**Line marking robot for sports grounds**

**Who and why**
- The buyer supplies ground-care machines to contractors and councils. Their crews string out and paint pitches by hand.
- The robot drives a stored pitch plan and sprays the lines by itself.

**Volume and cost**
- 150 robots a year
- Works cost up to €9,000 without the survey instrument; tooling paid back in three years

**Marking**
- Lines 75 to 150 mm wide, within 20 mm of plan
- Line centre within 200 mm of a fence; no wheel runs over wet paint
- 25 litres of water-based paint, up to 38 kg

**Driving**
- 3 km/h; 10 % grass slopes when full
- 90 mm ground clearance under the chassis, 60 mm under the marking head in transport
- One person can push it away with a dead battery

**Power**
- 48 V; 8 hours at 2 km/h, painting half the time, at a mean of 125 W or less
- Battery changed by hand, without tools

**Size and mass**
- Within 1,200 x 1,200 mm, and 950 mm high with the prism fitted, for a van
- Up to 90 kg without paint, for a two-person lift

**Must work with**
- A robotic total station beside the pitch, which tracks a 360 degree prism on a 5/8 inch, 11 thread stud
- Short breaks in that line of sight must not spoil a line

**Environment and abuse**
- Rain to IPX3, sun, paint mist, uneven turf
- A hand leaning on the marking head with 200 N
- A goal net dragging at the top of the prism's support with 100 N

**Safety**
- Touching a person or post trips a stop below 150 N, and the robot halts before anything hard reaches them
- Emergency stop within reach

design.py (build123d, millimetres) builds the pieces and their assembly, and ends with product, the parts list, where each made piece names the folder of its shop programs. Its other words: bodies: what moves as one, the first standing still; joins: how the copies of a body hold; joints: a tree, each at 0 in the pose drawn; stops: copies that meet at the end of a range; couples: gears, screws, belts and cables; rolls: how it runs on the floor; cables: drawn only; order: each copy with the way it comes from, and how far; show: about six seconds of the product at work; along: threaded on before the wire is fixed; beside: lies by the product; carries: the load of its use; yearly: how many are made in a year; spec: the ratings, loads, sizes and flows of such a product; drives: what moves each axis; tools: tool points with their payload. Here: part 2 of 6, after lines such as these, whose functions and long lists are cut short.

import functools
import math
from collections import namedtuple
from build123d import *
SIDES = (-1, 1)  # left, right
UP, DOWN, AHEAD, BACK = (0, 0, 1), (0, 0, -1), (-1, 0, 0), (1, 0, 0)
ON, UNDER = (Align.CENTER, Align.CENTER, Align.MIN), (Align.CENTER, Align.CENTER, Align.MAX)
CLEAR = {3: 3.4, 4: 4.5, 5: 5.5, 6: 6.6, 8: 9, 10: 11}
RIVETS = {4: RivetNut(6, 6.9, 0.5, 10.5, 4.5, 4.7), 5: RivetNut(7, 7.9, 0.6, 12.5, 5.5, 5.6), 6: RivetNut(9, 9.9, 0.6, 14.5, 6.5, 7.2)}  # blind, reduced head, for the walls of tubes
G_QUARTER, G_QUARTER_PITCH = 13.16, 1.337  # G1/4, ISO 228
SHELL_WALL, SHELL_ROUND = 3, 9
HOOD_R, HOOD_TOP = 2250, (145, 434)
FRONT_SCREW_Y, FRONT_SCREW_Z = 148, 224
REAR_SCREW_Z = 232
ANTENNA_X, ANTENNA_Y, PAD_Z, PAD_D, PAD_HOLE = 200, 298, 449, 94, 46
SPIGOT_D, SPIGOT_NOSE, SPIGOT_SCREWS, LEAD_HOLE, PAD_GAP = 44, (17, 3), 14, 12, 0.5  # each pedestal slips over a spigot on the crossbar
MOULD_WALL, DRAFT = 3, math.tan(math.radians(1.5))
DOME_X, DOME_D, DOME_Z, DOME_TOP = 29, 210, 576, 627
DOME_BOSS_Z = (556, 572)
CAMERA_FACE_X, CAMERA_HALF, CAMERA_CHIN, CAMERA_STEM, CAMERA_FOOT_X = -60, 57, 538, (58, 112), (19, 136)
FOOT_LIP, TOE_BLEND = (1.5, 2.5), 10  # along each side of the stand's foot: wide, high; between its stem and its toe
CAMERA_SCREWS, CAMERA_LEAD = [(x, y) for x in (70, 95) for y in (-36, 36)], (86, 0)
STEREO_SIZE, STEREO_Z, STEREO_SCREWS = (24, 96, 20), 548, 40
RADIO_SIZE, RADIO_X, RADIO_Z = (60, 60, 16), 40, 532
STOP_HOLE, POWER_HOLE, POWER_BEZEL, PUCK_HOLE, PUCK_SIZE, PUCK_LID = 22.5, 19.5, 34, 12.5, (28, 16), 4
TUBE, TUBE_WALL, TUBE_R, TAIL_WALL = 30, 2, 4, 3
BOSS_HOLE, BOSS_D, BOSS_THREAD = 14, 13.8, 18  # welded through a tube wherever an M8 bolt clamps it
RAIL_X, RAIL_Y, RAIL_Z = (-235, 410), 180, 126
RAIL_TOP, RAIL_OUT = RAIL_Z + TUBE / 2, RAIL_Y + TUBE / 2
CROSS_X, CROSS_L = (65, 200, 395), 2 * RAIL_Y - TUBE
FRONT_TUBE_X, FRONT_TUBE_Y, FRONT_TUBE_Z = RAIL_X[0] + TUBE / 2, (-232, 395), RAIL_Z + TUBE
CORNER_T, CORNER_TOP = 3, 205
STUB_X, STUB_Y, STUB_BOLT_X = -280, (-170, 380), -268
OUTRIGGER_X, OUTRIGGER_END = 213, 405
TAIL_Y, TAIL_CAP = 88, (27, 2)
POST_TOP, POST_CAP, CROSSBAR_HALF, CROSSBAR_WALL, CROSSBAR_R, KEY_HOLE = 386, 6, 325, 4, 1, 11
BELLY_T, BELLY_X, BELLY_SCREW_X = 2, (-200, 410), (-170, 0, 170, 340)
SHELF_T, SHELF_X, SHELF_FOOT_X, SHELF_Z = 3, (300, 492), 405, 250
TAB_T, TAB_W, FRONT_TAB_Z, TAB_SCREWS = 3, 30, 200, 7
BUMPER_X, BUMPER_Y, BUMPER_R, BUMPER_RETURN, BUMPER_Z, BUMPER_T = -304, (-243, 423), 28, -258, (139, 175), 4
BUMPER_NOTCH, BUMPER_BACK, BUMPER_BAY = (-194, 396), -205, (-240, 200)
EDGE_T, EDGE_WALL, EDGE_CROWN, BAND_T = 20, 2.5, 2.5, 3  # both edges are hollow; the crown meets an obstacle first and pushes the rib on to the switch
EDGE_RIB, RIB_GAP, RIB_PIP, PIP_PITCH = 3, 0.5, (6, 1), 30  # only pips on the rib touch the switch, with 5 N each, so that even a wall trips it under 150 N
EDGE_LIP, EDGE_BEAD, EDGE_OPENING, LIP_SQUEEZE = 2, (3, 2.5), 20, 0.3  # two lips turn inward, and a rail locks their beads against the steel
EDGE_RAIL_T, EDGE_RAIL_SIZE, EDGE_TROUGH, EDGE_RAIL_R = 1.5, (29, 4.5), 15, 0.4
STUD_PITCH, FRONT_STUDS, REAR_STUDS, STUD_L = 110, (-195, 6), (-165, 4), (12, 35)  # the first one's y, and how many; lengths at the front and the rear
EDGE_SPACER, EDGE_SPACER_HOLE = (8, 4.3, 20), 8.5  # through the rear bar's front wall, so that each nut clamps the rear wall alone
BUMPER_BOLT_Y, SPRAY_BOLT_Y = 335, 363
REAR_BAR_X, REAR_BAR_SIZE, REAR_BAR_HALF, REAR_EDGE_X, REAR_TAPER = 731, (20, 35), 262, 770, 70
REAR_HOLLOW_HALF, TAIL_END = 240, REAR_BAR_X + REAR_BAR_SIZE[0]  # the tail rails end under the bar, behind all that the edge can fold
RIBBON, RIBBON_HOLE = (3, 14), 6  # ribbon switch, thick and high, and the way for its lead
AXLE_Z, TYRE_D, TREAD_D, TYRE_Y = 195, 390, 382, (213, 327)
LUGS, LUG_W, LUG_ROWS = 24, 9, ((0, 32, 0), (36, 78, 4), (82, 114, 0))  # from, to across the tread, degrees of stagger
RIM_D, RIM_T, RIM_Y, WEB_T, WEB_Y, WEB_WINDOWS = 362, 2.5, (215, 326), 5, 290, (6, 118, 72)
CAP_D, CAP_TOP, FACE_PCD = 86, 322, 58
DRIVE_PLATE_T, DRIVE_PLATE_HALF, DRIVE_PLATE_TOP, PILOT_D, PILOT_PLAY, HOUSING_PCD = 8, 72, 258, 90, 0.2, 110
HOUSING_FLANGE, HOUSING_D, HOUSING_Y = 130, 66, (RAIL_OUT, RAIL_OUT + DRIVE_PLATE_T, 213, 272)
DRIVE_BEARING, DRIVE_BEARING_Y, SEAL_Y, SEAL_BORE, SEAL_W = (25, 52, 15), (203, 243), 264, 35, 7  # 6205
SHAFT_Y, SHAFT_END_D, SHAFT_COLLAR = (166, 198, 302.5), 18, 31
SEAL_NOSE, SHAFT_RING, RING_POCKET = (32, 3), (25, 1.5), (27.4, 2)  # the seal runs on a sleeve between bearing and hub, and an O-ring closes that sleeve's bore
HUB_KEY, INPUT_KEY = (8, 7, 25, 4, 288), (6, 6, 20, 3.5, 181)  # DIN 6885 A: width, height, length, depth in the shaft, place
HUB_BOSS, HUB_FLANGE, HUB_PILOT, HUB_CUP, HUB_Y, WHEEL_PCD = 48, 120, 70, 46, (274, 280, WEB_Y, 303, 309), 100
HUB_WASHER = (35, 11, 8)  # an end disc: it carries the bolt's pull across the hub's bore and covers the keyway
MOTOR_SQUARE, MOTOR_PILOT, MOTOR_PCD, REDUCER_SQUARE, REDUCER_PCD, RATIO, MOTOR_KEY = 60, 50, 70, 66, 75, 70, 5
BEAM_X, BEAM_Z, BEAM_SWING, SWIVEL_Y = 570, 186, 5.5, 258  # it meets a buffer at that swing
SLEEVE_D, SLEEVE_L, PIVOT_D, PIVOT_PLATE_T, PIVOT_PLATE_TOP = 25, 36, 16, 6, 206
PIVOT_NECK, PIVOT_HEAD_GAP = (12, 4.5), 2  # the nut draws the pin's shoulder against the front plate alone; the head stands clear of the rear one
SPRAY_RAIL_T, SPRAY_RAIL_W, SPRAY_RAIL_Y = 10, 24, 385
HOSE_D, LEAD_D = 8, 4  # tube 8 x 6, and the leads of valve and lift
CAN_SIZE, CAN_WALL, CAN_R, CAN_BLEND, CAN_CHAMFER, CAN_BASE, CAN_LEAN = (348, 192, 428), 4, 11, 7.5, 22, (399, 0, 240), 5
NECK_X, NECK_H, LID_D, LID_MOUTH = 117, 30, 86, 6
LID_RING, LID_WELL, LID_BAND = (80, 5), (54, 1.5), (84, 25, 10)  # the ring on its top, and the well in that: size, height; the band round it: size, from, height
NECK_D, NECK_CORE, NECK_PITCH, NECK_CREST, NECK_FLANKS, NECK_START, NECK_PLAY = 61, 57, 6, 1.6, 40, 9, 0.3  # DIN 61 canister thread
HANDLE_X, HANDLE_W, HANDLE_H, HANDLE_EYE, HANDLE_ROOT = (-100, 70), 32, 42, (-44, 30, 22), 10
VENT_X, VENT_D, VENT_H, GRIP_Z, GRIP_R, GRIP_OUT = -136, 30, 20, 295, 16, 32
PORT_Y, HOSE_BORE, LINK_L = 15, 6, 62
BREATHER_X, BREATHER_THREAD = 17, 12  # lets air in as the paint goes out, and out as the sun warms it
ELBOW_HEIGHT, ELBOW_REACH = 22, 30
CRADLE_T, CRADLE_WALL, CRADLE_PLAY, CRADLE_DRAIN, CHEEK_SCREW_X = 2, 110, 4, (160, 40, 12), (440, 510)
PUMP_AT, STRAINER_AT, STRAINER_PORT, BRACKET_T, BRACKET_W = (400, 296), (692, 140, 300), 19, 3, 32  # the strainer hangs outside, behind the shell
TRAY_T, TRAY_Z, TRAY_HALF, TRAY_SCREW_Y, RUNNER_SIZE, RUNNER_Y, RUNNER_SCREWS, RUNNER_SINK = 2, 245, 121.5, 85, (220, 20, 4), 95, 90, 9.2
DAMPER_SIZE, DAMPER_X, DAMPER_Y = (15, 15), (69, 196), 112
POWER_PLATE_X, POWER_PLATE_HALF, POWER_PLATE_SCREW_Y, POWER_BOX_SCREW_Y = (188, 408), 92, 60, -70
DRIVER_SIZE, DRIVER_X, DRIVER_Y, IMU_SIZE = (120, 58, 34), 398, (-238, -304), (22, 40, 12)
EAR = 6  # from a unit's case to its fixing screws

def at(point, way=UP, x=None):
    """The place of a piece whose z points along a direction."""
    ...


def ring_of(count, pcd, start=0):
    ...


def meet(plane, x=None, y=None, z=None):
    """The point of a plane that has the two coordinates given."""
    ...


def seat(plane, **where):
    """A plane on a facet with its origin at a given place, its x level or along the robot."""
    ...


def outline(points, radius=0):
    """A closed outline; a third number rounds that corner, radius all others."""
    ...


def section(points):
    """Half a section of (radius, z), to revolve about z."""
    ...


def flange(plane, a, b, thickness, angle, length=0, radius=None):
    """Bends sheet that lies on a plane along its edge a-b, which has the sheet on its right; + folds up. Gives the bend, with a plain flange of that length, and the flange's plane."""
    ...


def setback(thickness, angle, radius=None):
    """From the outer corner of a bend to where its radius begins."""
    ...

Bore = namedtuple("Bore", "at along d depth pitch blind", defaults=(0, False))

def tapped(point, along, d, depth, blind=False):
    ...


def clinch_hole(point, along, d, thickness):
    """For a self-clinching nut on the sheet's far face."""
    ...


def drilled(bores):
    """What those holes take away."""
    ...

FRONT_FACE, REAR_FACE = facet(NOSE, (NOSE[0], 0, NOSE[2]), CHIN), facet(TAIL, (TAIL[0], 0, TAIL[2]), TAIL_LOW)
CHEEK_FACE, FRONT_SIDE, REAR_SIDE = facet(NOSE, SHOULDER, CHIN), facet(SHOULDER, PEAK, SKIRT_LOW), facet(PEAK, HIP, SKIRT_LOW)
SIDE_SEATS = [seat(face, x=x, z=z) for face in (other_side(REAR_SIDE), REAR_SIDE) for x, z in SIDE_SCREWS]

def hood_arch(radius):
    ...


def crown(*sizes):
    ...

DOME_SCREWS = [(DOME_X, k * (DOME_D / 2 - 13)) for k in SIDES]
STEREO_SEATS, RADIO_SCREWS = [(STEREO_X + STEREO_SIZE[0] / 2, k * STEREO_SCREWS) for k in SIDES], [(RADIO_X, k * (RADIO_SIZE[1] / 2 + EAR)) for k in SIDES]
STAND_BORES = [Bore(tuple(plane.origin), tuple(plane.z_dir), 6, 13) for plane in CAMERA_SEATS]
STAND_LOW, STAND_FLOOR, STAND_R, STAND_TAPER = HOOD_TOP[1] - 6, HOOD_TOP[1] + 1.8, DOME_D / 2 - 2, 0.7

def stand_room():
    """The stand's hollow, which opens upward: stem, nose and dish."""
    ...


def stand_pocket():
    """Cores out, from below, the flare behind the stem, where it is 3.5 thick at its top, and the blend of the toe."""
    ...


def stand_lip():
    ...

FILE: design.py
def stand_moulding():
    """Foot, stem, camera nose and the dish under the dome, as they leave the mould."""
    (front, back), (toe, heel), r = CAMERA_STEM, CAMERA_FOOT_X, STAND_R
    side_view = [(toe, STAND_LOW), (heel, STAND_LOW), (heel, 440, 3), (back, 492, 60), (back, DOME_Z - 6), (CAMERA_FACE_X, DOME_Z - 6), (CAMERA_FACE_X, CAMERA_CHIN, 4), (front, 514, 4), (front, STAND_FLOOR + 0.2, TOE_BLEND), (toe, STAND_FLOOR - 1.3, 2)]
    with BuildPart() as stand:
        extrude(section(side_view), amount=CAMERA_HALF, both=True, taper=STAND_TAPER)
        for x, z, radius, height in ((toe + 0.7, STAND_LOW, 14, 12), (CAMERA_FACE_X + 0.7, 520, 8, 60)):  # round corners of toe and nose
            with BuildSketch(Plane.XY.offset(z)):
                with Locations((x, 0)):
                    Rectangle(2 * radius, 2 * CAMERA_HALF + 2)
                    Rectangle(4 * radius, 2 * (CAMERA_HALF - radius), mode=Mode.SUBTRACT)
                with Locations((x + 50, 0)):
                    RectangleRounded(101.4, 2 * CAMERA_HALF, radius + 0.7, mode=Mode.SUBTRACT)
            extrude(amount=height, mode=Mode.SUBTRACT)
        with Locations((DOME_X, 0)):
            add(Solid.revolve(section([(0, 545), (r - 30, 548), (r, DOME_Z - 12, 6), (r, DOME_Z), (0, DOME_Z)]), 360, Axis.Z).split(Plane.YZ.offset(CAMERA_FACE_X + 0.7 - DOME_X), Keep.TOP))
            add(Solid.revolve(section([(0, DOME_Z - 11), (r, DOME_Z - 7.5), (r, DOME_Z), (0, DOME_Z)]), 360, Axis.Z))
        add(stand_lip())
        add([stand_room(), stand_pocket(), hood_arch(HOOD_R)], mode=Mode.SUBTRACT)
        for seats, top, height in ((STEREO_SEATS, STEREO_Z, 12), (RADIO_SCREWS, RADIO_Z, 12.5)):  # bosses for camera and radio
            with Locations(*[(x, y, top) for x, y in seats]):
                Cone(3.6, 3.3, height, align=UNDER)
                Cone(1.1, 1.25, 9, align=UNDER, mode=Mode.SUBTRACT)
        with Locations(*[(x, y, DOME_BOSS_Z[0]) for x, y in DOME_SCREWS]):
            Cone(4.2, 3.8, DOME_BOSS_Z[1] - DOME_BOSS_Z[0], align=ON)
            Cone(1.6, 1.8, DOME_BOSS_Z[1] - DOME_BOSS_Z[0], align=ON, mode=Mode.SUBTRACT)
        with Locations(*[(x, y, STAND_FLOOR - 1) for x, y in CAMERA_SCREWS]):  # bosses for the inserts
            Cone(6.1, 5.9, 10, align=ON)
        with Locations(*[(x, y, STAND_LOW) for x, y in CAMERA_SCREWS]):
            Cone(2.6, 2.3, 18, align=ON, mode=Mode.SUBTRACT)
        with Locations((*CAMERA_LEAD, STAND_LOW)):
            Cone(10.2, 10, 10, align=ON, mode=Mode.SUBTRACT)
        with BuildSketch(Plane.YZ.offset(CAMERA_FACE_X)):  # window and grille
            with Locations((0, STEREO_Z + 10)):
                RectangleRounded(68, 13, 3)
            with Locations((0, CAMERA_CHIN + 7.5)):
                with GridLocations(3.6, 0, 19, 1):
                    Rectangle(1.6, 4)
        extrude(amount=MOULD_WALL + 0.5, mode=Mode.SUBTRACT)
        with BuildSketch(Plane.YZ.offset(CAMERA_FACE_X)):
            with Locations(*[(k * 44, STEREO_Z + 7) for k in SIDES]):
                RectangleRounded(14, 20, 2)
        extrude(amount=1.5, mode=Mode.SUBTRACT)
    return stand.part


def make_camera_stand():
    with BuildPart() as stand:
        add(stand_moulding())
        add(drilled(STAND_BORES), mode=Mode.SUBTRACT)
    return stand.part


def dome_body():
    return crown(DOME_D / 2, DOME_Z, DOME_Z + 21, DOME_TOP, 24)


def make_dome():
    with BuildPart() as dome:
        add(dome_body())
        add(crown(DOME_D / 2 - MOULD_WALL, DOME_Z, DOME_Z + 19, DOME_TOP - MOULD_WALL, 21), mode=Mode.SUBTRACT)
        with Locations(*[(x - DOME_X, y, DOME_BOSS_Z[1]) for x, y in DOME_SCREWS]):
            Cone(2.8, 3.1, 28.5, align=ON)
            Cone(1.25, 1.1, 12, align=ON, mode=Mode.SUBTRACT)
    return dome.part


def make_stereo_camera():
    depth, width, height = STEREO_SIZE
    with BuildPart() as camera:
        Box(depth, 2 * STEREO_SCREWS - 10, height, align=ON)
        Box(depth, width, 3, align=ON)
        with BuildSketch(Plane.YZ.offset(-depth / 2)):
            with Locations((0, 10)):
                RectangleRounded(67, 12, 2.5)
        extrude(amount=-1.5)
        with Locations(*[Location((-depth / 2 - 1.5, k * 25, 10), (0, 90, 0)) for k in SIDES]):
            Cylinder(4, 2, mode=Mode.SUBTRACT)
        with Locations(*[(0, k * STEREO_SCREWS, 3) for k in SIDES]):
            Hole(1.6)
    return camera.part


def make_puck_antenna():
    r, top = PUCK_SIZE[0] / 2, PUCK_SIZE[1]
    with BuildPart() as puck:
        revolve(section([(0, -14), (6, -14), (6, 0), (r - 1.5, 0), (r - 1.5, top - PUCK_LID), (r, top - PUCK_LID), (r, top, 2), (0, top)]), Axis.Z)
    return puck.part


def make_panel_nut(d, across, height):
    with BuildPart() as nut:
        with BuildSketch():
            RegularPolygon(across / 2, 6, major_radius=False)
            Circle(d / 2, mode=Mode.SUBTRACT)
        extrude(amount=height)
    return nut.part


def make_stop_body():
    with BuildPart() as body:
        revolve(section([(0, -26), (11, -26), (11, 0), (14.75, 0), (14.75, 4, 1), (11, 11), (0, 11)]), Axis.Z)
    return body.part


def make_stop_head():
    with BuildPart() as head:
        revolve(section([(0, 11), (11, 11), (11, 18), (12, 18.5), (12, 22), (15, 25, 1), (15, 30, 2), (9, 31, 2), (7, 29.5), (5, 29.5), (4, 31), (0, 31)]), Axis.Z)
    return head.part


def make_stop_contacts():
    with BuildPart() as block:
        with Locations((0, 0, -18)):
            Box(30, 38, 29, align=UNDER)
            Cylinder(11, 8, align=UNDER, mode=Mode.SUBTRACT)
        with Locations((0, 0, -47)):
            with GridLocations(14, 26, 2, 2):
                Cylinder(3, 6, mode=Mode.SUBTRACT)  # terminals
    return block.part


def make_power_button():
    with BuildPart() as button:
        revolve(section([(0, -30), (8, -30), (8, -16), (9.5, -16), (9.5, 0), (POWER_BEZEL / 2, 0), (POWER_BEZEL / 2, 1.2, 0.5), (10, 1.2), (10, 3, 1), (7.5, 3), (7.5, 1), (7.2, 1), (7.2, 9, 1.5), (0, 9)]), Axis.Z)
        with Locations(*[(k * 4.75, 0, -30) for k in SIDES]):
            Box(0.5, 2.8, 7, align=UNDER)
    return button.part


# ---------------------------------------------------------------- Canister, upright on its own base
CAN_H = CAN_SIZE[2]
CAN_PLACE = Location(CAN_BASE, (0, CAN_LEAN, 0))


def neck_turn(z, crest_r, crest):
    """One turn of the neck's trapezoidal thread, from +x at that height."""
    root_r = NECK_CORE / 2 - 0.5
    root = crest + 2 * (crest_r - root_r) * math.tan(math.radians(NECK_FLANKS / 2))
    return Solid.sweep(section([(root_r, z - root / 2), (crest_r, z - crest / 2), (crest_r, z + crest / 2), (root_r, z + root / 2)]), Wire(Edge.make_helix(NECK_PITCH, NECK_PITCH, root_r, (0, 0, z))), is_frenet=True)


@functools.cache
def canister_body(inset=0):
    x, c, r = CAN_SIZE[0] / 2, CAN_CHAMFER, CAN_R - inset
    side_view = outline([(-x, 0), (x, 0), (x, CAN_H - c), (x - c, CAN_H), (c - x, CAN_H), (-x, CAN_H - c)])
    eye_from, eye_to, eye_h = HANDLE_EYE
    (front, back), top, sunk, blend = HANDLE_X, CAN_H + HANDLE_H - inset, CAN_H - 14, CAN_BLEND - inset
    with BuildPart() as handle:
        with BuildSketch(Plane.XZ):
            add(outline([(front + inset - 3, sunk), (eye_from - inset, sunk), (eye_from - inset, CAN_H + eye_h + inset, 8 + inset), (eye_to + inset, CAN_H + eye_h + inset, 8 + inset), (eye_to + inset, sunk),
                         (back - inset + 2, sunk), (back - inset, top, 10 - inset), (front + inset + 2, top, 14 - inset)]))
        extrude(amount=HANDLE_W / 2 - inset, both=True)
        fillet([edge for edge in handle.edges().filter_by(Axis.Y, reverse=True) if edge.center().Z > sunk + 1], blend)
    with BuildPart() as ledge:  # a grip across the back
        with BuildSketch(Plane.XZ):
            with Locations((x, GRIP_Z)):
                SlotOverall(2 * (GRIP_OUT - inset), 2 * (GRIP_R - inset))
        extrude(amount=CAN_SIZE[1] / 2 - CAN_R - 2 - inset, both=True)
        fillet(ledge.edges().filter_by(Axis.Y, reverse=True), blend)
    with BuildPart() as body:
        with BuildSketch(Plane.XZ):
            add(side_view)
            if inset:
                offset(amount=-inset, kind=Kind.INTERSECTION)
        extrude(amount=CAN_SIZE[1] / 2 - inset, both=True)
        fillet(body.edges(), r)
        add(handle.part)
        with Locations((NECK_X, 0, CAN_H - 20)):
            Cylinder(NECK_CORE / 2 - inset, NECK_H + 20 - inset, align=ON, rotation=(0, 0, 90))
        add(Pos(VENT_X, 0, CAN_H) * Solid.revolve(section([(0, -12), (VENT_D / 2 - inset, -12), (VENT_D / 2 - inset, VENT_H - inset, 6 - inset), (0, VENT_H - inset)]), 360, Axis.Z))
        add(ledge.part)
        roof = body.faces().filter_by(Axis.Z).filter_by_position(Axis.Z, CAN_H - inset - 0.1, CAN_H - inset + 0.1).sort_by(SortBy.AREA)[-1]
        roots = [edge for wire in roof.inner_wires() for edge in wire.edges()]
        fillet([edge for edge in roots if front - 5 < edge.center().X < back + 5], HANDLE_ROOT + inset)
        fillet([edge for edge in roots if not front - 5 < edge.center().X < back + 5], 1.5 + inset)
        rear_wall = body.faces().filter_by(Axis.X).filter_by_position(Axis.X, x - inset - 0.1, x - inset + 0.1).sort_by(SortBy.AREA)[-1]
        fillet(rear_wall.inner_wires()[0].edges(), 1.5 + inset)
        for turn in range(0 if inset else 2):
            add(Pos(NECK_X, 0, CAN_H) * neck_turn(NECK_START + turn * NECK_PITCH, NECK_D / 2, NECK_CREST), clean=False)
    return body.part


NECK_BORE = NECK_CORE - 2 * CAN_WALL - 1


def make_canister():
    with BuildPart() as canister:
        add(canister_body())
        add(canister_body(CAN_WALL), mode=Mode.SUBTRACT)
        with Locations((NECK_X, 0, CAN_H + NECK_H)):
            Hole(NECK_BORE / 2, CAN_WALL + 1)
    return canister.part


LID_SEAL_T, LID_CEILING = 2.5, NECK_H + 2  # the seal is squeezed by a fifth
LID_BORE, LID_RELIEF, LID_GROOVE = NECK_CORE + 2 * NECK_PLAY, (NECK_D + 2, 10), (NECK_START + NECK_PLAY, NECK_D / 2 + NECK_PLAY, NECK_CREST + 0.45)
LID_TOP = LID_CEILING + 14
SUCTION_D, SUCTION_L, SUCTION_SEAT = 10, CAN_H + LID_CEILING - CAN_WALL - 6, 5
LID_RIM = LID_TOP + LID_WELL[1]
LID_OUTSIDE = [(LID_D / 2 - 1.5, LID_MOUTH), (LID_D / 2, LID_MOUTH + 1.5), (LID_D / 2, LID_RIM - LID_RING[1] - 1.5), (LID_D / 2 - 1.5, LID_RIM - LID_RING[1]), (LID_RING[0] / 2, LID_RIM - LID_RING[1]), (LID_RING[0] / 2, LID_RIM - 1), (LID_RING[0] / 2 - 1, LID_RIM)]
LID_BORES = [*[Bore((0, k * PORT_Y, LID_TOP), DOWN, G_QUARTER, LID_TOP - LID_CEILING, G_QUARTER_PITCH) for k in SIDES], tapped((BREATHER_X, 0, LID_TOP), DOWN, 6, LID_TOP - LID_CEILING)]


def make_canister_cap():
    bore, relief, relief_z, (start, *groove) = LID_BORE / 2, LID_RELIEF[0] / 2, LID_CEILING - LID_RELIEF[1], LID_GROOVE
    with BuildPart() as cap:
        revolve(section([(bore, LID_MOUTH), *LID_OUTSIDE, (LID_WELL[0] / 2, LID_RIM), (LID_WELL[0] / 2, LID_TOP), (0, LID_TOP), (0, LID_CEILING), (relief, LID_CEILING), (relief, relief_z), (bore, relief_z)]).rotate(Axis.Z, 90), Axis.Z)
        with Locations((0, 0, LID_BAND[1])):
            add(make_ring(LID_D + 2, LID_BAND[0], LID_BAND[2]), mode=Mode.SUBTRACT)
        for turn in range(-1, 3):
            add(neck_turn(start + turn * NECK_PITCH, *groove), clean=False, mode=Mode.SUBTRACT)
        add(drilled(LID_BORES), mode=Mode.SUBTRACT)
    return cap.part


def make_ring(outer, bore, height):
    with BuildPart() as ring:
        Cylinder(outer / 2, height, align=ON)
        Hole(bore / 2)
    return ring.part


def make_cap_seal():
    return make_ring(LID_RELIEF[0] - 0.4, NECK_BORE - 1, LID_SEAL_T)


def make_breather():
    with BuildPart() as valve:
        Cylinder(3, BREATHER_THREAD, align=UNDER)
        with BuildSketch():
            RegularPolygon(5, 6, major_radius=False)
        extrude(amount=4)
        Cylinder(4, 8, align=ON)
        add(drilled([Bore((0, 0, -BREATHER_THREAD), UP, 2.5, BREATHER_THREAD + 6), Bore((4, 0, 6), AHEAD, 2, 8)]), mode=Mode.SUBTRACT)
    return valve.part


def make_suction_tube():
    """A dip tube with a G1/4 nipple, which screws into the cap from below."""
    with BuildPart() as tube:
        Cylinder(G_QUARTER / 2, SUCTION_SEAT + 1, align=ON)
        with BuildSketch():
            RegularPolygon(7.5, 6, major_radius=False)
        extrude(amount=-6)
        Cylinder(SUCTION_D / 2, SUCTION_L, align=UNDER)
        Hole(SUCTION_D / 2 - 1.5)
    return tube.part


def make_elbow():
    """Push-in elbow: G1/4 thread down, tube from +x."""
    with BuildPart() as elbow:
        Cylinder(G_QUARTER / 2, 7, align=UNDER)
        with BuildSketch():
            RegularPolygon(8.5, 6, major_radius=False)
        extrude(amount=9)
        Cylinder(7, ELBOW_HEIGHT, align=ON)
        with Locations(at((0, 0, ELBOW_HEIGHT), BACK)):
            Sphere(7.5)
            add(Solid.revolve(section([(0, 0), (6.5, 0), (6.5, 12), (8.5, 14), (8.5, ELBOW_REACH - 4), (5.5, ELBOW_REACH - 4), (5.5, ELBOW_REACH - 2), (7.5, ELBOW_REACH - 2), (7.5, ELBOW_REACH), (0, ELBOW_REACH)]), 360, Axis.Z))
        add(drilled([Bore((0, 0, -7), UP, HOSE_BORE + 1, ELBOW_HEIGHT + 10), Bore((ELBOW_REACH, 0, ELBOW_HEIGHT), AHEAD, HOSE_BORE, ELBOW_REACH), Bore((ELBOW_REACH, 0, ELBOW_HEIGHT), AHEAD, HOSE_D, 14.5)]), mode=Mode.SUBTRACT)
    return elbow.part


def make_hose_coupling():
    """Quick coupling with a stem that plugs into an elbow along -z, and a side outlet toward -y."""
    with BuildPart() as coupling:
        revolve(section([(0, -15), (HOSE_D / 2, -15), (HOSE_D / 2, 28), (8, 28), (10.5, 31), (10.5, 44), (7.5, 44), (7.5, 48), (9, 48), (9, LINK_L + 16, 4), (0, LINK_L + 16)]), Axis.Z)
        with Locations(at((0, 0, LINK_L + 8), (0, -1, 0))):
            Cylinder(6, 15, align=ON)
        add(drilled([Bore((0, 0, -15), UP, HOSE_BORE, LINK_L + 24), Bore((0, -15, LINK_L + 8), (0, 1, 0), HOSE_D, 15)]), mode=Mode.SUBTRACT)
    return coupling.part


# ---------------------------------------------------------------- Frame. Tubes lie along their own x, about their middle.
def make_tube(length, bores=(), size=(TUBE, TUBE), wall=TUBE_WALL, corner=None):
    with BuildPart() as tube:
        with BuildSketch(Plane.YZ):
            RectangleRounded(*size, corner or 2 * wall)
            offset(amount=-wall, mode=Mode.SUBTRACT)
        extrude(amount=length / 2, both=True)
        if bores:
            add(drilled(bores), mode=Mode.SUBTRACT)
    return tube.part


def in_wall(x, face, d, wall=TUBE_WALL, across=0):
    """A hole in one wall of a tube: face is that wall's outward direction."""
    return Bore(tuple(Vector(x, 0, 0) + Vector(face) * (TUBE / 2) + Vector(face).cross(Vector(1, 0, 0)) * across), tuple(-Vector(face)), d, wall)


def right_through(x, d, height=TUBE):
    return Bore((x, 0, height / 2), DOWN, d, height)


def span(low, high):
    return high - low, (low + high) / 2


FORWARD_WALL, REARWARD_WALL = (0, 1, 0), (0, -1, 0)  # of a tube that lies across the robot
ACROSS = (0, 1, 0)
RAIL_L, RAIL_MID = span(*RAIL_X)
FRONT_TUBE_L, FRONT_TUBE_MID = span(*FRONT_TUBE_Y)
STUB_L, STUB_MID = span(STUB_X, RAIL_X[0])
OUTRIGGER_L, OUTRIGGER_MID = span(RAIL_OUT, OUTRIGGER_END)
TAIL_L, TAIL_MID = span(RAIL_X[1], TAIL_END)
POST_L, POST_MID = span(RAIL_TOP, POST_TOP)
REAR_BAR_MID = REAR_BAR_X + REAR_BAR_SIZE[0] / 2
TAB_SCREW_Y = [side * FRONT_SCREW_Y + k * TAB_SCREWS for side in SIDES for k in SIDES]
TAB_SEAT_X, BELLY_Z = FRONT_TUBE_X + TUBE / 2 + RIVETS[5].proud, RAIL_Z - TUBE / 2 - RIVETS[5].proud - BELLY_T
IMU_SCREWS = [(CROSS_X[0], k * (IMU_SIZE[1] / 2 + EAR)) for k in SIDES]

RAIL_BORES = [in_wall(x - RAIL_MID, DOWN, RIVETS[5].hole) for x in BELLY_SCREW_X]
AXLE_TUBE_BORES = [*[in_wall(k * TRAY_SCREW_Y, FORWARD_WALL, RIVETS[5].hole) for k in SIDES], *[in_wall(k * DAMPER_Y, UP, RIVETS[4].hole, across=CROSS_X[0] - DAMPER_X[0]) for k in SIDES],
                   *[in_wall(y, UP, RIVETS[4].hole) for _, y in IMU_SCREWS]]
CROSS_TUBE_BORES = [*[in_wall(k * DAMPER_Y, UP, RIVETS[4].hole, across=CROSS_X[1] - DAMPER_X[1]) for k in SIDES], *[in_wall(k * POWER_PLATE_SCREW_Y, UP, RIVETS[4].hole) for k in SIDES]]
FRONT_TUBE_BORES = [*[right_through(y - FRONT_TUBE_MID, BOSS_HOLE) for y in (BUMPER_BOLT_Y, SPRAY_BOLT_Y)], *[in_wall(k * TRAY_SCREW_Y - FRONT_TUBE_MID, FORWARD_WALL, RIVETS[5].hole) for k in SIDES],
                    *[in_wall(y - FRONT_TUBE_MID, REARWARD_WALL, RIVETS[5].hole) for y in TAB_SCREW_Y]]
STUB_BORES = [right_through(STUB_BOLT_X - STUB_MID, BOSS_HOLE)]
OUTRIGGER_BORES = [right_through(SPRAY_RAIL_Y - OUTRIGGER_MID, BOSS_HOLE)]
TAIL_BORES = [*[right_through(x - TAIL_MID, BOSS_HOLE) for x in (BEAM_X, REAR_BAR_MID)],
              *[in_wall(x - TAIL_MID, (0, k, 0), RIVETS[6].hole, TAIL_WALL) for x in CHEEK_SCREW_X for k in SIDES]]  # both walls, so that one rail serves either side
POST_BORES = [Bore((0, TUBE / 2, 0), (0, -1, 0), 4, TUBE_WALL)]  # vent for welding and coating
CROSSBAR_BORES = [in_wall(k * x, face, d, CROSSBAR_WALL) for k in SIDES for x, face, d in (  # each screw's head lies inside, reached through the opposite wall
    (RAIL_Y, DOWN, CLEAR[6]), (RAIL_Y, UP, KEY_HOLE), (ANTENNA_Y, DOWN, LEAD_HOLE), (ANTENNA_Y, UP, SPIGOT_NOSE[0]),
    *[(ANTENNA_Y + j * SPIGOT_SCREWS, face, d) for j in SIDES for face, d in ((UP, CLEAR[6]), (DOWN, KEY_HOLE))])]
FRONT_STUD_Y, REAR_STUD_Y = ([start + k * STUD_PITCH for k in range(count)] for start, count in (FRONT_STUDS, REAR_STUDS))
REAR_BAR_BORES = [*[right_through(k * TAIL_Y, BOSS_HOLE, REAR_BAR_SIZE[1]) for k in SIDES],
                  *[Bore((y, REAR_BAR_SIZE[0] / 2, 0), (0, -1, 0), d, REAR_BAR_SIZE[0]) for y, d in [(0, RIBBON_HOLE), *[(y, CLEAR[4]) for y in REAR_STUD_Y]]],
                  *[Bore((y, REAR_BAR_SIZE[0] / 2, 0), (0, -1, 0), EDGE_SPACER_HOLE, TUBE_WALL) for y in REAR_STUD_Y]]
BOSS_BORES, BAR_SLEEVE = [tapped((0, 0, 0), DOWN, 8, BOSS_THREAD, True)], (BOSS_D, CLEAR[8], REAR_BAR_SIZE[1])

def make_tube_boss():
    with BuildPart() as boss:
        Cylinder(BOSS_D / 2, TUBE, align=UNDER)
        add(drilled(BOSS_BORES), mode=Mode.SUBTRACT)
    return boss.part


def make_bar_sleeve():
    return make_ring(*BAR_SLEEVE)


def make_side_rail():
    return make_tube(RAIL_L, RAIL_BORES)


def make_axle_tube():
    return make_tube(CROSS_L, AXLE_TUBE_BORES)


def make_cross_tube():
    return make_tube(CROSS_L, CROSS_TUBE_BORES)


def make_front_tube():
    return make_tube(FRONT_TUBE_L, FRONT_TUBE_BORES)


def make_bumper_stub():
    return make_tube(STUB_L, STUB_BORES)


def make_outrigger():
    return make_tube(OUTRIGGER_L, OUTRIGGER_BORES)


def make_tail_rail():
    return make_tube(TAIL_L, TAIL_BORES, wall=TAIL_WALL)


def make_tail_cap():
    with BuildPart() as cap:
        with BuildSketch():
            RectangleRounded(TAIL_CAP[0], TAIL_CAP[0], 2 * TAIL_WALL - (TUBE - TAIL_CAP[0]) / 2)
        extrude(amount=TAIL_CAP[1])
    return cap.part


def make_post():
    return make_tube(POST_L, POST_BORES)


def make_crossbar():
    return make_tube(2 * CROSSBAR_HALF, CROSSBAR_BORES, wall=CROSSBAR_WALL, corner=CROSSBAR_R)


def make_rear_bar():
    return make_tube(2 * REAR_BAR_HALF, REAR_BAR_BORES, REAR_BAR_SIZE)


POST_CAP_BORES = [tapped((0, 0, POST_CAP), DOWN, 6, POST_CAP)]


def make_corner_plate():
    """Closes the front tube's left end, and stands up in front of the tyre."""
    low, half = FRONT_TUBE_Z - TUBE / 2, TUBE / 2
    with BuildPart() as plate:
        extrude(outline([(-half, low), (half, low), (half, CORNER_TOP), (-half, CORNER_TOP)], TUBE_R), amount=CORNER_T)
    return plate.part


def make_post_cap():
    with BuildPart() as cap:
        with BuildSketch():
            RectangleRounded(TUBE, TUBE, TUBE_R)
        extrude(amount=POST_CAP)
        add(drilled(POST_CAP_BORES), mode=Mode.SUBTRACT)
    return cap.part


HOUSING_SCREWS = ring_of(4, HOUSING_PCD, 45)
DRIVE_PLATE_BORES = [tapped((x, y, DRIVE_PLATE_T), DOWN, 8, DRIVE_PLATE_T) for x, y in HOUSING_SCREWS]


def make_drive_plate():
    """About the axle, y up. Both are finished loose, and welded on with one jig bar through their pilots; PILOT_PLAY takes up what the weld draws."""
    low, top = RAIL_Z - TUBE / 2 + 6 - AXLE_Z, DRIVE_PLATE_TOP - AXLE_Z
    with BuildPart() as plate:
        extrude(outline([(-DRIVE_PLATE_HALF - 20, low, 5), (DRIVE_PLATE_HALF + 20, low, 5), (DRIVE_PLATE_HALF - 10, top, 22), (10 - DRIVE_PLATE_HALF, top, 22)]), amount=DRIVE_PLATE_T)
        Hole(PILOT_D / 2)
        add(drilled(DRIVE_PLATE_BORES), mode=Mode.SUBTRACT)
    return plate.part


PIVOT_BORE, FRONT_PIVOT_BORE = (Bore((0, 0, PIVOT_PLATE_T), DOWN, d, PIVOT_PLATE_T) for d in (PIVOT_D, PIVOT_NECK[0]))


def make_pivot_plate(bore=PIVOT_BORE):
    """About the pivot, y up. Both plates are drilled and reamed in line once they are welded on."""
    half, low, top = TAIL_Y + TUBE / 2 - 5, RAIL_TOP - BEAM_Z, PIVOT_PLATE_TOP - BEAM_Z
    with BuildPart() as plate:
        extrude(outline([(-half, low, 2), (half, low, 2), (half, low + 14, 5), (20, top, 16), (-20, top, 16), (-half, low + 14, 5)]), amount=PIVOT_PLATE_T)
        add(drilled([bore]), mode=Mode.SUBTRACT)
    return plate.part


def make_front_pivot_plate():
    return make_pivot_plate(FRONT_PIVOT_BORE)


BELLY_SCREWS = [(x, side * RAIL_Y) for x in BELLY_SCREW_X for side in SIDES]


def make_belly_plate():
    length, mid = span(*BELLY_X)
    with BuildPart() as plate:
        with BuildSketch():
            with Locations((mid, 0)):
                RectangleRounded(length, 2 * RAIL_OUT - 4, 10)
                with GridLocations(length - 110, 240, 2, 2):
                    SlotOverall(30, 6, mode=Mode.SUBTRACT)  # drains
            with Locations(*BELLY_SCREWS):
                Circle(CLEAR[5] / 2, mode=Mode.SUBTRACT)
        extrude(amount=BELLY_T)
    return plate.part


def behind_shell(plane, thickness):
    return clinch_hole(plane.origin - plane.z_dir * SHELL_WALL, -plane.z_dir, 6, thickness)


PUMP_SCREWS, STRAINER_SCREWS = [(x, y) for x in (-24, 24) for y in (-34, 34)], [(0, k * 10) for k in SIDES]
DRIVER_SCREWS = [(k * (DRIVER_SIZE[0] / 2 + EAR), 0) for k in SIDES]
SHELF_UNITS = {-1: [(DRIVER_X + x, mid + y) for mid in DRIVER_Y for x, y in DRIVER_SCREWS],
               1: [(PUMP_AT[0] + x, PUMP_AT[1] + y) for x, y in PUMP_SCREWS]}
SHELF_BORES = {side: [*[behind_shell(plane, SHELF_T) for plane in SIDE_SEATS if plane.origin.Y * side > 0], *[clinch_hole((x, y, SHELF_Z), DOWN, 4, SHELF_T) for x, y in SHELF_UNITS[side]]] for side in SIDES}


def make_shelf(side):
    """A bridge from the rail to the skirt, in the robot's coordinates. It carries the drivers on the left, the pump on the right."""
    t, top, skirt = SHELF_T, Plane.XY.offset(SHELF_Z - SHELF_T), REAR_SIDE.offset(-SHELL_WALL)
    angle = math.degrees(math.acos(skirt.z_dir.Z))
    inward = Vector(skirt.z_dir.X, skirt.z_dir.Y).normalized() * setback(t, angle)
    front, rear = (meet(skirt, x=x, z=SHELF_Z) - inward for x in SHELF_X)
    inner = RAIL_OUT + 2 * t
    with BuildPart() as shelf:
        extrude(top * outline([(SHELF_X[0], inner), (SHELF_X[1], inner), (rear.X, rear.Y), (front.X, front.Y)]), amount=t)
        bend, leg = flange(top, (SHELF_X[1], inner), (SHELF_X[0], inner), t, -90)
        add(bend)
        width, foot, drop = SHELF_X[1] - SHELF_X[0], SHELF_X[1] - SHELF_FOOT_X, SHELF_Z - 2 * t - RAIL_Z + 8
        extrude(leg * outline([(0, 0), (width, 0), (width, drop, 4), (foot, drop, 4), (0, 30, 6)]), amount=t)
        bend, lip = flange(top, (front.X, front.Y), (rear.X, rear.Y), t, -angle)
        add(bend)
        width = (rear - front).length
        extrude(lip * outline([(0, 0), (width, 0), (width, 42, 4), (0, 85, 4)]), amount=t)
        if side < 0:
            mirror(about=Plane.XZ, mode=Mode.REPLACE)
        add(drilled(SHELF_BORES[side]), mode=Mode.SUBTRACT)
    return shelf.part


def make_left_shelf():
    return make_shelf(-1)


def make_right_shelf():
    return make_shelf(1)


FRONT_TAB_BORES = [behind_shell(seat(FRONT_FACE, y=0, z=FRONT_SCREW_Z), TAB_T)]
REAR_TAB_BORES = [behind_shell(seat(REAR_FACE, y=0, z=REAR_SCREW_Z), TAB_T)]


def make_front_tab():
    """From the back of the front tube, over it, and up behind the nose."""
    t, half, base, nose = TAB_T, TAB_W / 2, Plane.XY.offset(FRONT_TAB_Z), FRONT_FACE.offset(-SHELL_WALL)
    angle = 180 - math.degrees(math.acos(nose.z_dir.Z))
    front, back = meet(nose, y=0, z=FRONT_TAB_Z).X + setback(t, angle), TAB_SEAT_X - t
    with BuildPart() as tab:
        extrude(base * outline([(front, -half), (back, -half), (back, half), (front, half)]), amount=t)
        add(flange(base, (front, -half), (front, half), t, angle, FRONT_SCREW_Z - FRONT_TAB_Z + 6)[0])
        add(flange(base, (back, half), (back, -half), t, -90, FRONT_TAB_Z - t - FRONT_TUBE_Z + 11)[0])
        add(drilled(FRONT_TAB_BORES + [Bore((back + t, k * TAB_SCREWS, FRONT_TUBE_Z), BACK, CLEAR[5], t) for k in SIDES]), mode=Mode.SUBTRACT)
    return tab.part


def make_rear_tab():
    t, half, base, tail = TAB_T, 11, Plane.XY.offset(RAIL_TOP), REAR_FACE.offset(-SHELL_WALL)
    angle = 180 - math.degrees(math.acos(tail.z_dir.Z))
    heel = meet(tail, y=0, z=RAIL_TOP).X - setback(t, angle)
    with BuildPart() as tab:
        extrude(base * outline([(heel - 26, -half), (heel, -half), (heel, half), (heel - 26, half)]), amount=t)
        add(flange(base, (heel, half), (heel, -half), t, angle, REAR_SCREW_Z - RAIL_TOP + 7)[0])
        add(drilled(REAR_TAB_BORES), mode=Mode.SUBTRACT)
    return tab.part


def make_strainer_bracket():
    """Up from the right tail rail's outer face, and out over the strainer."""
    t, (x, y, z), half = BRACKET_T, STRAINER_AT, BRACKET_W / 2
    base, inner = Plane.XY.offset(z), TAIL_Y + TUBE / 2 + 2 * t
    with BuildPart() as bracket:
        with BuildSketch(base):
            add(outline([(x - half, inner), (x + half, inner), (x + half, y + 20, 8), (x - half, y + 20, 8)]))
            with Locations(*[(x + dx, y + dy) for dx, dy in STRAINER_SCREWS]):
                Circle(CLEAR[4] / 2, mode=Mode.SUBTRACT)
        extrude(amount=t)
        add(flange(base, (x + half, inner), (x - half, inner), t, -90, z - t - RAIL_Z + 8)[0])
    return bracket.part


# ---------------------------------------------------------------- Bumpers, in the robot's coordinates
BUMPER_BOLTS = [*[(STUB_BOLT_X, y) for y in STUB_Y], (FRONT_TUBE_X, BUMPER_BOLT_Y)]
BUMPER_LOW = BUMPER_Z[1] - BUMPER_T
BAND_X, BAND_Y, BAND_R = BUMPER_X + EDGE_T, (BUMPER_Y[0] + EDGE_T, BUMPER_Y[1] - EDGE_T), BUMPER_R - EDGE_T
RIBBON_Y, RIBBON_Z = (BUMPER_Y[0] + BUMPER_R + 6, BUMPER_Y[1] - BUMPER_R - 6), sum(BUMPER_Z) / 2
RIBBON_LEAD_Y = -120


def make_bumper_plate():
    (left, right), (near, far), (bay_x, bay_y) = BAND_Y, BUMPER_NOTCH, BUMPER_BAY
    with BuildPart() as plate:
        with BuildSketch(Plane.XY.offset(BUMPER_LOW)):
            add(outline([(BAND_X, left, BAND_R), (BUMPER_RETURN, left), (BUMPER_RETURN, near), (BUMPER_BACK, near), (BUMPER_BACK, near + 26), (bay_x, near + 26), (bay_x, bay_y), (BUMPER_BACK, bay_y), (BUMPER_BACK, far),
                         (BUMPER_RETURN, right), (BAND_X, right, BAND_R)], 2))
            with Locations(*BUMPER_BOLTS, (FRONT_TUBE_X, SPRAY_BOLT_Y)):
                Circle(CLEAR[8] / 2, mode=Mode.SUBTRACT)
            with Locations(*[(STUB_BOLT_X + 16, y) for y in STUB_Y]):
                Circle(4, mode=Mode.SUBTRACT)
        extrude(amount=BUMPER_T)
    return plate.part


def make_bumper_band():
    base = Plane((BAND_X, 0, BUMPER_Z[0]), x_dir=(0, 1, 0), z_dir=BACK)
    left, right, height = BAND_Y[0] + BAND_R, BAND_Y[1] - BAND_R, BUMPER_LOW - BUMPER_Z[0]
    with BuildPart() as band:
        extrude(base * outline([(left, 0), (right, 0), (right, height), (left, height)]), amount=BAND_T)
        for a, b in (((left, 0), (left, height)), ((right, height), (right, 0))):
            add(flange(base, a, b, BAND_T, 90, BUMPER_RETURN - BAND_X - BAND_R, BAND_R - BAND_T)[0])
        add(drilled([Bore((BAND_X, y, RIBBON_Z), BACK, d, BAND_T) for y, d in [(RIBBON_LEAD_Y, RIBBON_HOLE), *[(y, CLEAR[4]) for y in FRONT_STUD_Y]]]), mode=Mode.SUBTRACT)
    return band.part


def band_line():
    """The band's outer face, seen from above."""
    with BuildLine() as line:
        FilletPolyline((BUMPER_RETURN, BAND_Y[0]), (BAND_X, BAND_Y[0]), (BAND_X, BAND_Y[1]), (BUMPER_RETURN, BAND_Y[1]), radius=BAND_R)
    return line.wire()


def edge_section(depth, height, hollow=False):
    """x runs out from the steel, y up: an edge's crowned outside, or its hollow, which opens between the beaded lips."""
    wall, (bead, bead_w), mouth = EDGE_WALL * hollow, EDGE_BEAD, EDGE_OPENING / 2
    crest, half = depth - wall, height / 2 - wall
    corner = (crest - EDGE_CROWN * (2 * half / height) ** 2, half)
    upper = [(0, mouth), (bead, mouth), (bead, mouth + bead_w), (EDGE_LIP, mouth + bead_w), (EDGE_LIP, half), corner] if hollow else [(0, half), corner]
    lower = [(x, -y) for x, y in reversed(upper)]
    with BuildSketch() as profile:
        with BuildLine():
            Polyline(*lower, *upper)
            ThreePointArc(corner, (crest, 0), lower[0])
        make_face()
        fillet(profile.vertices().group_by(Axis.X)[-1], 1)
    return profile.sketch.face()


def edge_rib(depth, ribbon):
    """x runs out from the steel, y along a ribbon switch of that length."""
    (pip_l, pip_h), pips, tip = RIB_PIP, ribbon // PIP_PITCH + 1, EDGE_RAIL_T + RIBBON[0] + RIB_GAP
    with BuildPart() as ridge:
        with BuildSketch():
            with Locations((tip + pip_h, 0)):
                Rectangle(depth - EDGE_WALL / 2 - tip - pip_h, (pips - 1) * PIP_PITCH + pip_l, align=(Align.MIN, Align.CENTER))
                with GridLocations(0, PIP_PITCH, 1, pips):
                    Rectangle(2 * pip_h, pip_l)
        extrude(amount=EDGE_RIB / 2, both=True)
    return ridge.part


RIBBON_L, RIBBON_MID = span(*RIBBON_Y)


def front_edge_body(hollow=False):
    """The section follows the band."""
    start = Plane((BUMPER_RETURN, BAND_Y[0], RIBBON_Z), x_dir=(0, -1, 0), z_dir=AHEAD)
    with BuildPart() as body:
        sweep(start * edge_section(EDGE_T, span(*BUMPER_Z)[0], hollow), path=band_line())
    return body.part


def make_front_edge():
    """Hollow rubber with a rib that presses the ribbon switch, and then folds for 9 more."""
    with BuildPart() as edge:
        add(front_edge_body())
        add(front_edge_body(hollow=True), mode=Mode.SUBTRACT)
        with Locations(Location((BAND_X, RIBBON_MID, RIBBON_Z), (0, 0, 180))):
            add(edge_rib(EDGE_T, RIBBON_L))
    return edge.part


REAR_EDGE_FROM, REAR_BAR_Z, REAR_RIBBON_L = TAIL_END, RAIL_TOP + REAR_BAR_SIZE[1] / 2, 2 * (REAR_BAR_HALF - REAR_TAPER)
REAR_EDGE_T = REAR_EDGE_X - REAR_EDGE_FROM


def rear_edge_body(hollow=False):
    """From the middle of the bar's face; it tapers toward both ends."""
    half = [(0, REAR_BAR_HALF), (EDGE_LIP, REAR_BAR_HALF), (REAR_EDGE_T, REAR_BAR_HALF - REAR_TAPER, 120)]
    with BuildPart() as body:
        extrude(Plane.XZ * edge_section(REAR_EDGE_T, REAR_BAR_SIZE[1], hollow), amount=REAR_HOLLOW_HALF if hollow else REAR_BAR_HALF, both=True)
        plan = outline(half + [(x, -y, *r) for x, y, *r in reversed(half)])
        extrude(Pos(-EDGE_WALL * hollow, 0) * plan, amount=REAR_BAR_SIZE[1], both=True, mode=Mode.INTERSECT)
    return body.part


def make_rear_edge():
    """Hollow rubber with a rib that presses the ribbon switch, and then folds for 8 more."""
    with BuildPart() as edge:
        add(rear_edge_body())
        add(rear_edge_body(hollow=True), mode=Mode.SUBTRACT)
        add(edge_rib(REAR_EDGE_T, REAR_RIBBON_L))
    return edge.part


def edge_rail_section():
    """Across, and up from the steel: a trough for the switch, and two wings whose noses squeeze the lips behind their beads."""
    t, (width, top), trough, nose = EDGE_RAIL_T, EDGE_RAIL_SIZE, EDGE_TROUGH / 2, EDGE_LIP - LIP_SQUEEZE
    half = [(trough + t, 0), (trough + t, top - t), (width / 2 - t, top - t), (width / 2 - t, nose), (width / 2, nose), (width / 2, top), (trough, top), (trough, t)]
    return half + [(-x, y) for x, y in reversed(half)]


def edge_rail_bores(lead, studs):
    return [Bore((x, 0, EDGE_RAIL_T), DOWN, d, EDGE_RAIL_T) for x, d in [(lead, RIBBON_HOLE), *[(x, 4) for x in studs]]]


FRONT_RAIL_BORES, REAR_RAIL_BORES = edge_rail_bores(RIBBON_LEAD_Y - RIBBON_MID, [y - RIBBON_MID for y in FRONT_STUD_Y]), edge_rail_bores(0, REAR_STUD_Y)


def make_edge_rail(length, bores):
    with BuildPart() as rail:
        extrude(Plane.YZ * outline(edge_rail_section(), EDGE_RAIL_R), amount=length / 2, both=True)
        add(drilled(bores), mode=Mode.SUBTRACT)
    return rail.part


def make_front_edge_rail():
    return make_edge_rail(RIBBON_L, FRONT_RAIL_BORES)


def make_rear_edge_rail():
    return make_edge_rail(REAR_RIBBON_L, REAR_RAIL_BORES)


def make_ribbon_switch(length):
    with BuildPart() as ribbon:
        with BuildSketch(Plane.XZ):
            add(outline([(0, -RIBBON[1] / 2), (RIBBON[0], -RIBBON[1] / 2, 1.5), (RIBBON[0], RIBBON[1] / 2, 1.5), (0, RIBBON[1] / 2)]))
        extrude(amount=length / 2, both=True)
    return ribbon.part


def make_tube_plug(size=(TUBE, TUBE)):
    """Plug for a tube's end; its head lies on z = 0."""
    wall, corner = TUBE_WALL - 0.03, 2 * TUBE_WALL
    with BuildPart() as plug:
        with BuildSketch():
            RectangleRounded(*size, corner)
        extrude(amount=3)
        with BuildSketch():
            RectangleRounded(size[0] - 2 * wall, size[1] - 2 * wall, corner - wall)
            offset(amount=-1.8, mode=Mode.SUBTRACT)
        extrude(amount=-10)
    return plug.part


# ---------------------------------------------------------------- Canister cradle
CRADLE_HALF, CRADLE_X = TAIL_Y + TUBE / 2 + RIVETS[6].proud, CAN_SIZE[0] / 2 + CRADLE_PLAY


def make_cradle_floor():
    """In the canister's coordinates: a floor with a wall at each end. It sheds rain and spilt paint at its low end, behind the power box."""
    t, x, base, (drain_x, drain_y, drain) = CRADLE_T, CRADLE_X - CRADLE_T, Plane.XY.offset(-CRADLE_T), CRADLE_DRAIN
    with BuildPart() as floor:
        with BuildSketch(base):
            Rectangle(2 * x, 2 * CRADLE_HALF)
            with Locations(*[(drain_x, k * drain_y) for k in SIDES]):
                Circle(drain / 2, mode=Mode.SUBTRACT)
        extrude(amount=t)
        for k in SIDES:
            add(flange(base, (k * x, k * CRADLE_HALF), (k * x, -k * CRADLE_HALF), t, 90, CRADLE_WALL)[0])
    return floor.part


def make_cradle_cheek():
    """x and z of the robot, drawn flat. Its leg stands on the rear cross tube and clears the rocking beam."""
    corner = lambda x, z: tuple((CAN_PLACE * Pos(x, 0, z)).position)[::2]
    x, top, leg = CRADLE_X + 8, CRADLE_WALL + 8, (CROSS_X[2] - TUBE / 2 - 6, RAIL_X[1] + 5, CHEEK_SCREW_X[1] + 20)
    with BuildPart() as cheek:
        with BuildSketch():
            add(outline([corner(-x, top), corner(-x, -14), (leg[0] - 30, 222, 20), (leg[0], RAIL_TOP), (leg[1], RAIL_TOP, 1), (leg[1], RAIL_Z - 12), (leg[2], RAIL_Z - 12), (leg[2], 225, 6), (*corner(x, -CRADLE_T - 0.5), 2), corner(x, top)], 3))
            add(outline([corner(-130, 25), corner(130, 25), corner(130, top - 30), corner(-130, top - 30)], 14), mode=Mode.SUBTRACT)
            with Locations(*[(screw, RAIL_Z) for screw in CHEEK_SCREW_X]):
                Circle(CLEAR[6] / 2, mode=Mode.SUBTRACT)
        extrude(amount=CRADLE_T)
    return cheek.part


# ---------------------------------------------------------------- Drives: z runs outward along the axle, from the robot's middle
REDUCER_SCREWS, MOTOR_SCREWS, WHEEL_SCREWS, FACE_SCREWS = ring_of(4, REDUCER_PCD), ring_of(4, MOTOR_PCD, 45), ring_of(4, WHEEL_PCD, 45), ring_of(3, FACE_PCD, 60)
DRIVE_CLIP, DRIVE_CLIP_Y = (55, 2, 2.15), DRIVE_BEARING_Y[1] + DRIVE_BEARING[2]  # DIN 472 groove, ring, groove width
HOUSING_OUTSIDE = [(PILOT_D / 2 - 1, HOUSING_Y[0]), ((PILOT_D - PILOT_PLAY) / 2, HOUSING_Y[0] + 1), ((PILOT_D - PILOT_PLAY) / 2, HOUSING_Y[1]), (HOUSING_FLANGE / 2 - 0.5, HOUSING_Y[1]), (HOUSING_FLANGE / 2, HOUSING_Y[1] + 0.5),
                   (HOUSING_FLANGE / 2, HOUSING_Y[2] - 0.5), (HOUSING_FLANGE / 2 - 0.5, HOUSING_Y[2]), (PILOT_D / 2 - 1, HOUSING_Y[2]), (PILOT_D / 2 - 1, HOUSING_Y[2] + 4), (HOUSING_D / 2, HOUSING_Y[2] + 20), (HOUSING_D / 2, HOUSING_Y[3] - 1), (HOUSING_D / 2 - 1, HOUSING_Y[3])]
HOUSING_SEAT = [(DRIVE_BEARING[1] / 2 + 0.6, HOUSING_Y[3]), (DRIVE_BEARING[1] / 2, HOUSING_Y[3] - 1), (DRIVE_BEARING[1] / 2, DRIVE_BEARING_Y[0]), (23, DRIVE_BEARING_Y[0])]
HOUSING_RECESS = [(MOTOR_PILOT / 2 + 0.5, HOUSING_Y[0]), (MOTOR_PILOT / 2, HOUSING_Y[0] + 0.5), (MOTOR_PILOT / 2, HOUSING_Y[0] + 3.5), (23, HOUSING_Y[0] + 3.5)]
HOUSING_BORES = [*[Bore((x, y, HOUSING_Y[2]), DOWN, CLEAR[8], HOUSING_Y[2] - HOUSING_Y[1]) for x, y in HOUSING_SCREWS], *[tapped((x, y, HOUSING_Y[0]), UP, 6, 14, True) for x, y in REDUCER_SCREWS]]


def make_bearing_housing():
    with BuildPart() as housing:
        revolve(section(HOUSING_OUTSIDE + HOUSING_SEAT + HOUSING_RECESS[::-1]), Axis.Z)
        with Locations((0, 0, DRIVE_CLIP_Y)):
            Cylinder(DRIVE_CLIP[0] / 2, DRIVE_CLIP[2], align=ON, mode=Mode.SUBTRACT)
        add(drilled(HOUSING_BORES), mode=Mode.SUBTRACT)
    return housing.part


SEAT_R, HUB_SEAT_R, END_R = DRIVE_BEARING[0] / 2 + 0.004, DRIVE_BEARING[0] / 2 - 0.015, SHAFT_END_D / 2 - 0.015  # k6 under the bearings, f7 in sleeve, hub and reducer
COLLAR_Y = (DRIVE_BEARING_Y[0] + DRIVE_BEARING[2], DRIVE_BEARING_Y[1])
SHAFT_INNER = [(END_R - 1, SHAFT_Y[0]), (END_R, SHAFT_Y[0] + 1), (END_R, SHAFT_Y[1]), (SEAT_R - 1, SHAFT_Y[1]), (SEAT_R, SHAFT_Y[1] + 1), (SEAT_R, COLLAR_Y[0]), (SHAFT_COLLAR / 2, COLLAR_Y[0])]
SHAFT_OUTER = [(HUB_SEAT_R - 1, SHAFT_Y[2]), (HUB_SEAT_R, SHAFT_Y[2] - 1), (HUB_SEAT_R, DRIVE_CLIP_Y), (SEAT_R, DRIVE_CLIP_Y - 0.5), (SEAT_R, COLLAR_Y[1]), (SHAFT_COLLAR / 2, COLLAR_Y[1])]
SHAFT_BORES = [tapped((0, 0, SHAFT_Y[2]), DOWN, 10, 22, True)]
KEY_SEATS = [(key, radius - key[3]) for key, radius in ((HUB_KEY, DRIVE_BEARING[0] / 2), (INPUT_KEY, SHAFT_END_D / 2))]  # each key, and its floor from the axis


def make_drive_shaft():
    with BuildPart() as shaft:
        revolve(section([(0, SHAFT_Y[0]), *SHAFT_INNER, *SHAFT_OUTER[::-1], (0, SHAFT_Y[2])]), Axis.Z)
        for (width, _, length, _, place), floor in KEY_SEATS:
            with BuildSketch(Plane.YZ.offset(floor)):
                with Locations((0, place)):
                    SlotOverall(length, width, rotation=90)
            extrude(amount=8, mode=Mode.SUBTRACT)
        add(drilled(SHAFT_BORES), mode=Mode.SUBTRACT)
    return shaft.part


def make_key(key):
    with BuildPart() as part:
        with BuildSketch():
            SlotOverall(key[2], key[0])
        extrude(amount=key[1])
    return part.part


SEAL_SLEEVE_Y = (DRIVE_CLIP_Y, HUB_Y[0])
SEAL_SLEEVE_OUTSIDE = [(SEAL_NOSE[0] / 2, SEAL_SLEEVE_Y[0]), (SEAL_BORE / 2, SEAL_SLEEVE_Y[0] + SEAL_NOSE[1]), (SEAL_BORE / 2, SEAL_SLEEVE_Y[1])]
SEAL_SLEEVE_INSIDE = [(RING_POCKET[0] / 2 + 0.3, SEAL_SLEEVE_Y[0]), (RING_POCKET[0] / 2, SEAL_SLEEVE_Y[0] + 0.3), (RING_POCKET[0] / 2, SEAL_SLEEVE_Y[0] + RING_POCKET[1]),
                      (DRIVE_BEARING[0] / 2, SEAL_SLEEVE_Y[0] + RING_POCKET[1]), (DRIVE_BEARING[0] / 2, SEAL_SLEEVE_Y[1])]


def make_seal_sleeve():
    """Its tapered nose opens the seal's lip, and is clamped on the bearing's inner ring."""
    with BuildPart() as sleeve:
        revolve(section(SEAL_SLEEVE_OUTSIDE + SEAL_SLEEVE_INSIDE[::-1]), Axis.Z)
    return sleeve.part


def make_o_ring(bore, cord):
    with BuildPart() as ring:
        Torus((bore + cord) / 2, cord / 2)
    return ring.part


HUB_KEYWAY = DRIVE_BEARING[0] / 2 + 3.3
HUB_BACK = [(HUB_BOSS / 2 - 0.5, HUB_Y[0]), (HUB_BOSS / 2, HUB_Y[0] + 0.5), (HUB_BOSS / 2, HUB_Y[1] - 2), (HUB_BOSS / 2 + 2, HUB_Y[1]), (HUB_FLANGE / 2 - 0.5, HUB_Y[1]), (HUB_FLANGE / 2, HUB_Y[1] + 0.5)]
HUB_FRONT = [(HUB_PILOT / 2 - 1, HUB_Y[4]), (HUB_PILOT / 2 - 0.05, HUB_Y[4] - 1), (HUB_PILOT / 2 - 0.05, HUB_Y[2]), (HUB_FLANGE / 2 - 0.5, HUB_Y[2]), (HUB_FLANGE / 2, HUB_Y[2] - 0.5)]
HUB_INSIDE = [(DRIVE_BEARING[0] / 2 + 0.5, HUB_Y[0]), (DRIVE_BEARING[0] / 2, HUB_Y[0] + 0.5), (DRIVE_BEARING[0] / 2, HUB_Y[3]), (HUB_CUP / 2, HUB_Y[3]), (HUB_CUP / 2, HUB_Y[4])]
HUB_BORES = [*[tapped((x, y, HUB_Y[2]), DOWN, 10, HUB_Y[2] - HUB_Y[1]) for x, y in WHEEL_SCREWS], *[tapped((x, y, HUB_Y[4]), DOWN, 4, 10, True) for x, y in FACE_SCREWS]]


def make_wheel_hub():
    with BuildPart() as hub:
        revolve(section(HUB_BACK + HUB_FRONT[::-1] + HUB_INSIDE[::-1]), Axis.Z)
        with Locations((0, 0, HUB_Y[0])):
            Box(HUB_KEYWAY, HUB_KEY[0], HUB_Y[3] - HUB_Y[0], align=(Align.MIN, Align.CENTER, Align.MIN), mode=Mode.SUBTRACT)
        add(drilled(HUB_BORES), mode=Mode.SUBTRACT)
    return hub.part


def make_hub_washer():
    return make_ring(*HUB_WASHER)


def make_rim_hoop():
    with BuildPart() as hoop:
        revolve(section([(RIM_D / 2 - RIM_T, RIM_Y[0]), (RIM_D / 2, RIM_Y[0]), (RIM_D / 2, RIM_Y[1]), (RIM_D / 2 - RIM_T, RIM_Y[1])]), Axis.Z)
    return hoop.part


def make_rim_web():
    count, radius, d = WEB_WINDOWS
    with BuildPart() as web:
        with BuildSketch(Plane.XY.offset(WEB_Y)):
            Circle(RIM_D / 2 - RIM_T - 0.1)
            Circle(HUB_PILOT / 2 + 0.1, mode=Mode.SUBTRACT)
            with PolarLocations(radius, count):
                Circle(d / 2, mode=Mode.SUBTRACT)
            with Locations(*WHEEL_SCREWS):
                Circle(CLEAR[10] / 2, mode=Mode.SUBTRACT)
        extrude(amount=WEB_T)
    return web.part


def make_tyre():
    """A band with three staggered rows of bars; one bar of the outer rows stands on the ground."""
    bore, tread = RIM_D / 2 + 0.05, TREAD_D / 2
    with BuildPart() as tyre:
        revolve(section([(bore, TYRE_Y[0]), (tread, TYRE_Y[0]), (tread, TYRE_Y[1]), (bore, TYRE_Y[1])]), Axis.Z)
        for start, end, stagger in LUG_ROWS:
            with BuildSketch(Plane.XY.offset(TYRE_Y[0] + start)):
                with PolarLocations(TYRE_D / 2 - 3, LUGS, stagger):
                    Trapezoid(LUG_W + 4, 6, 65, rotation=-90)
            extrude(amount=end - start)
    return tyre.part
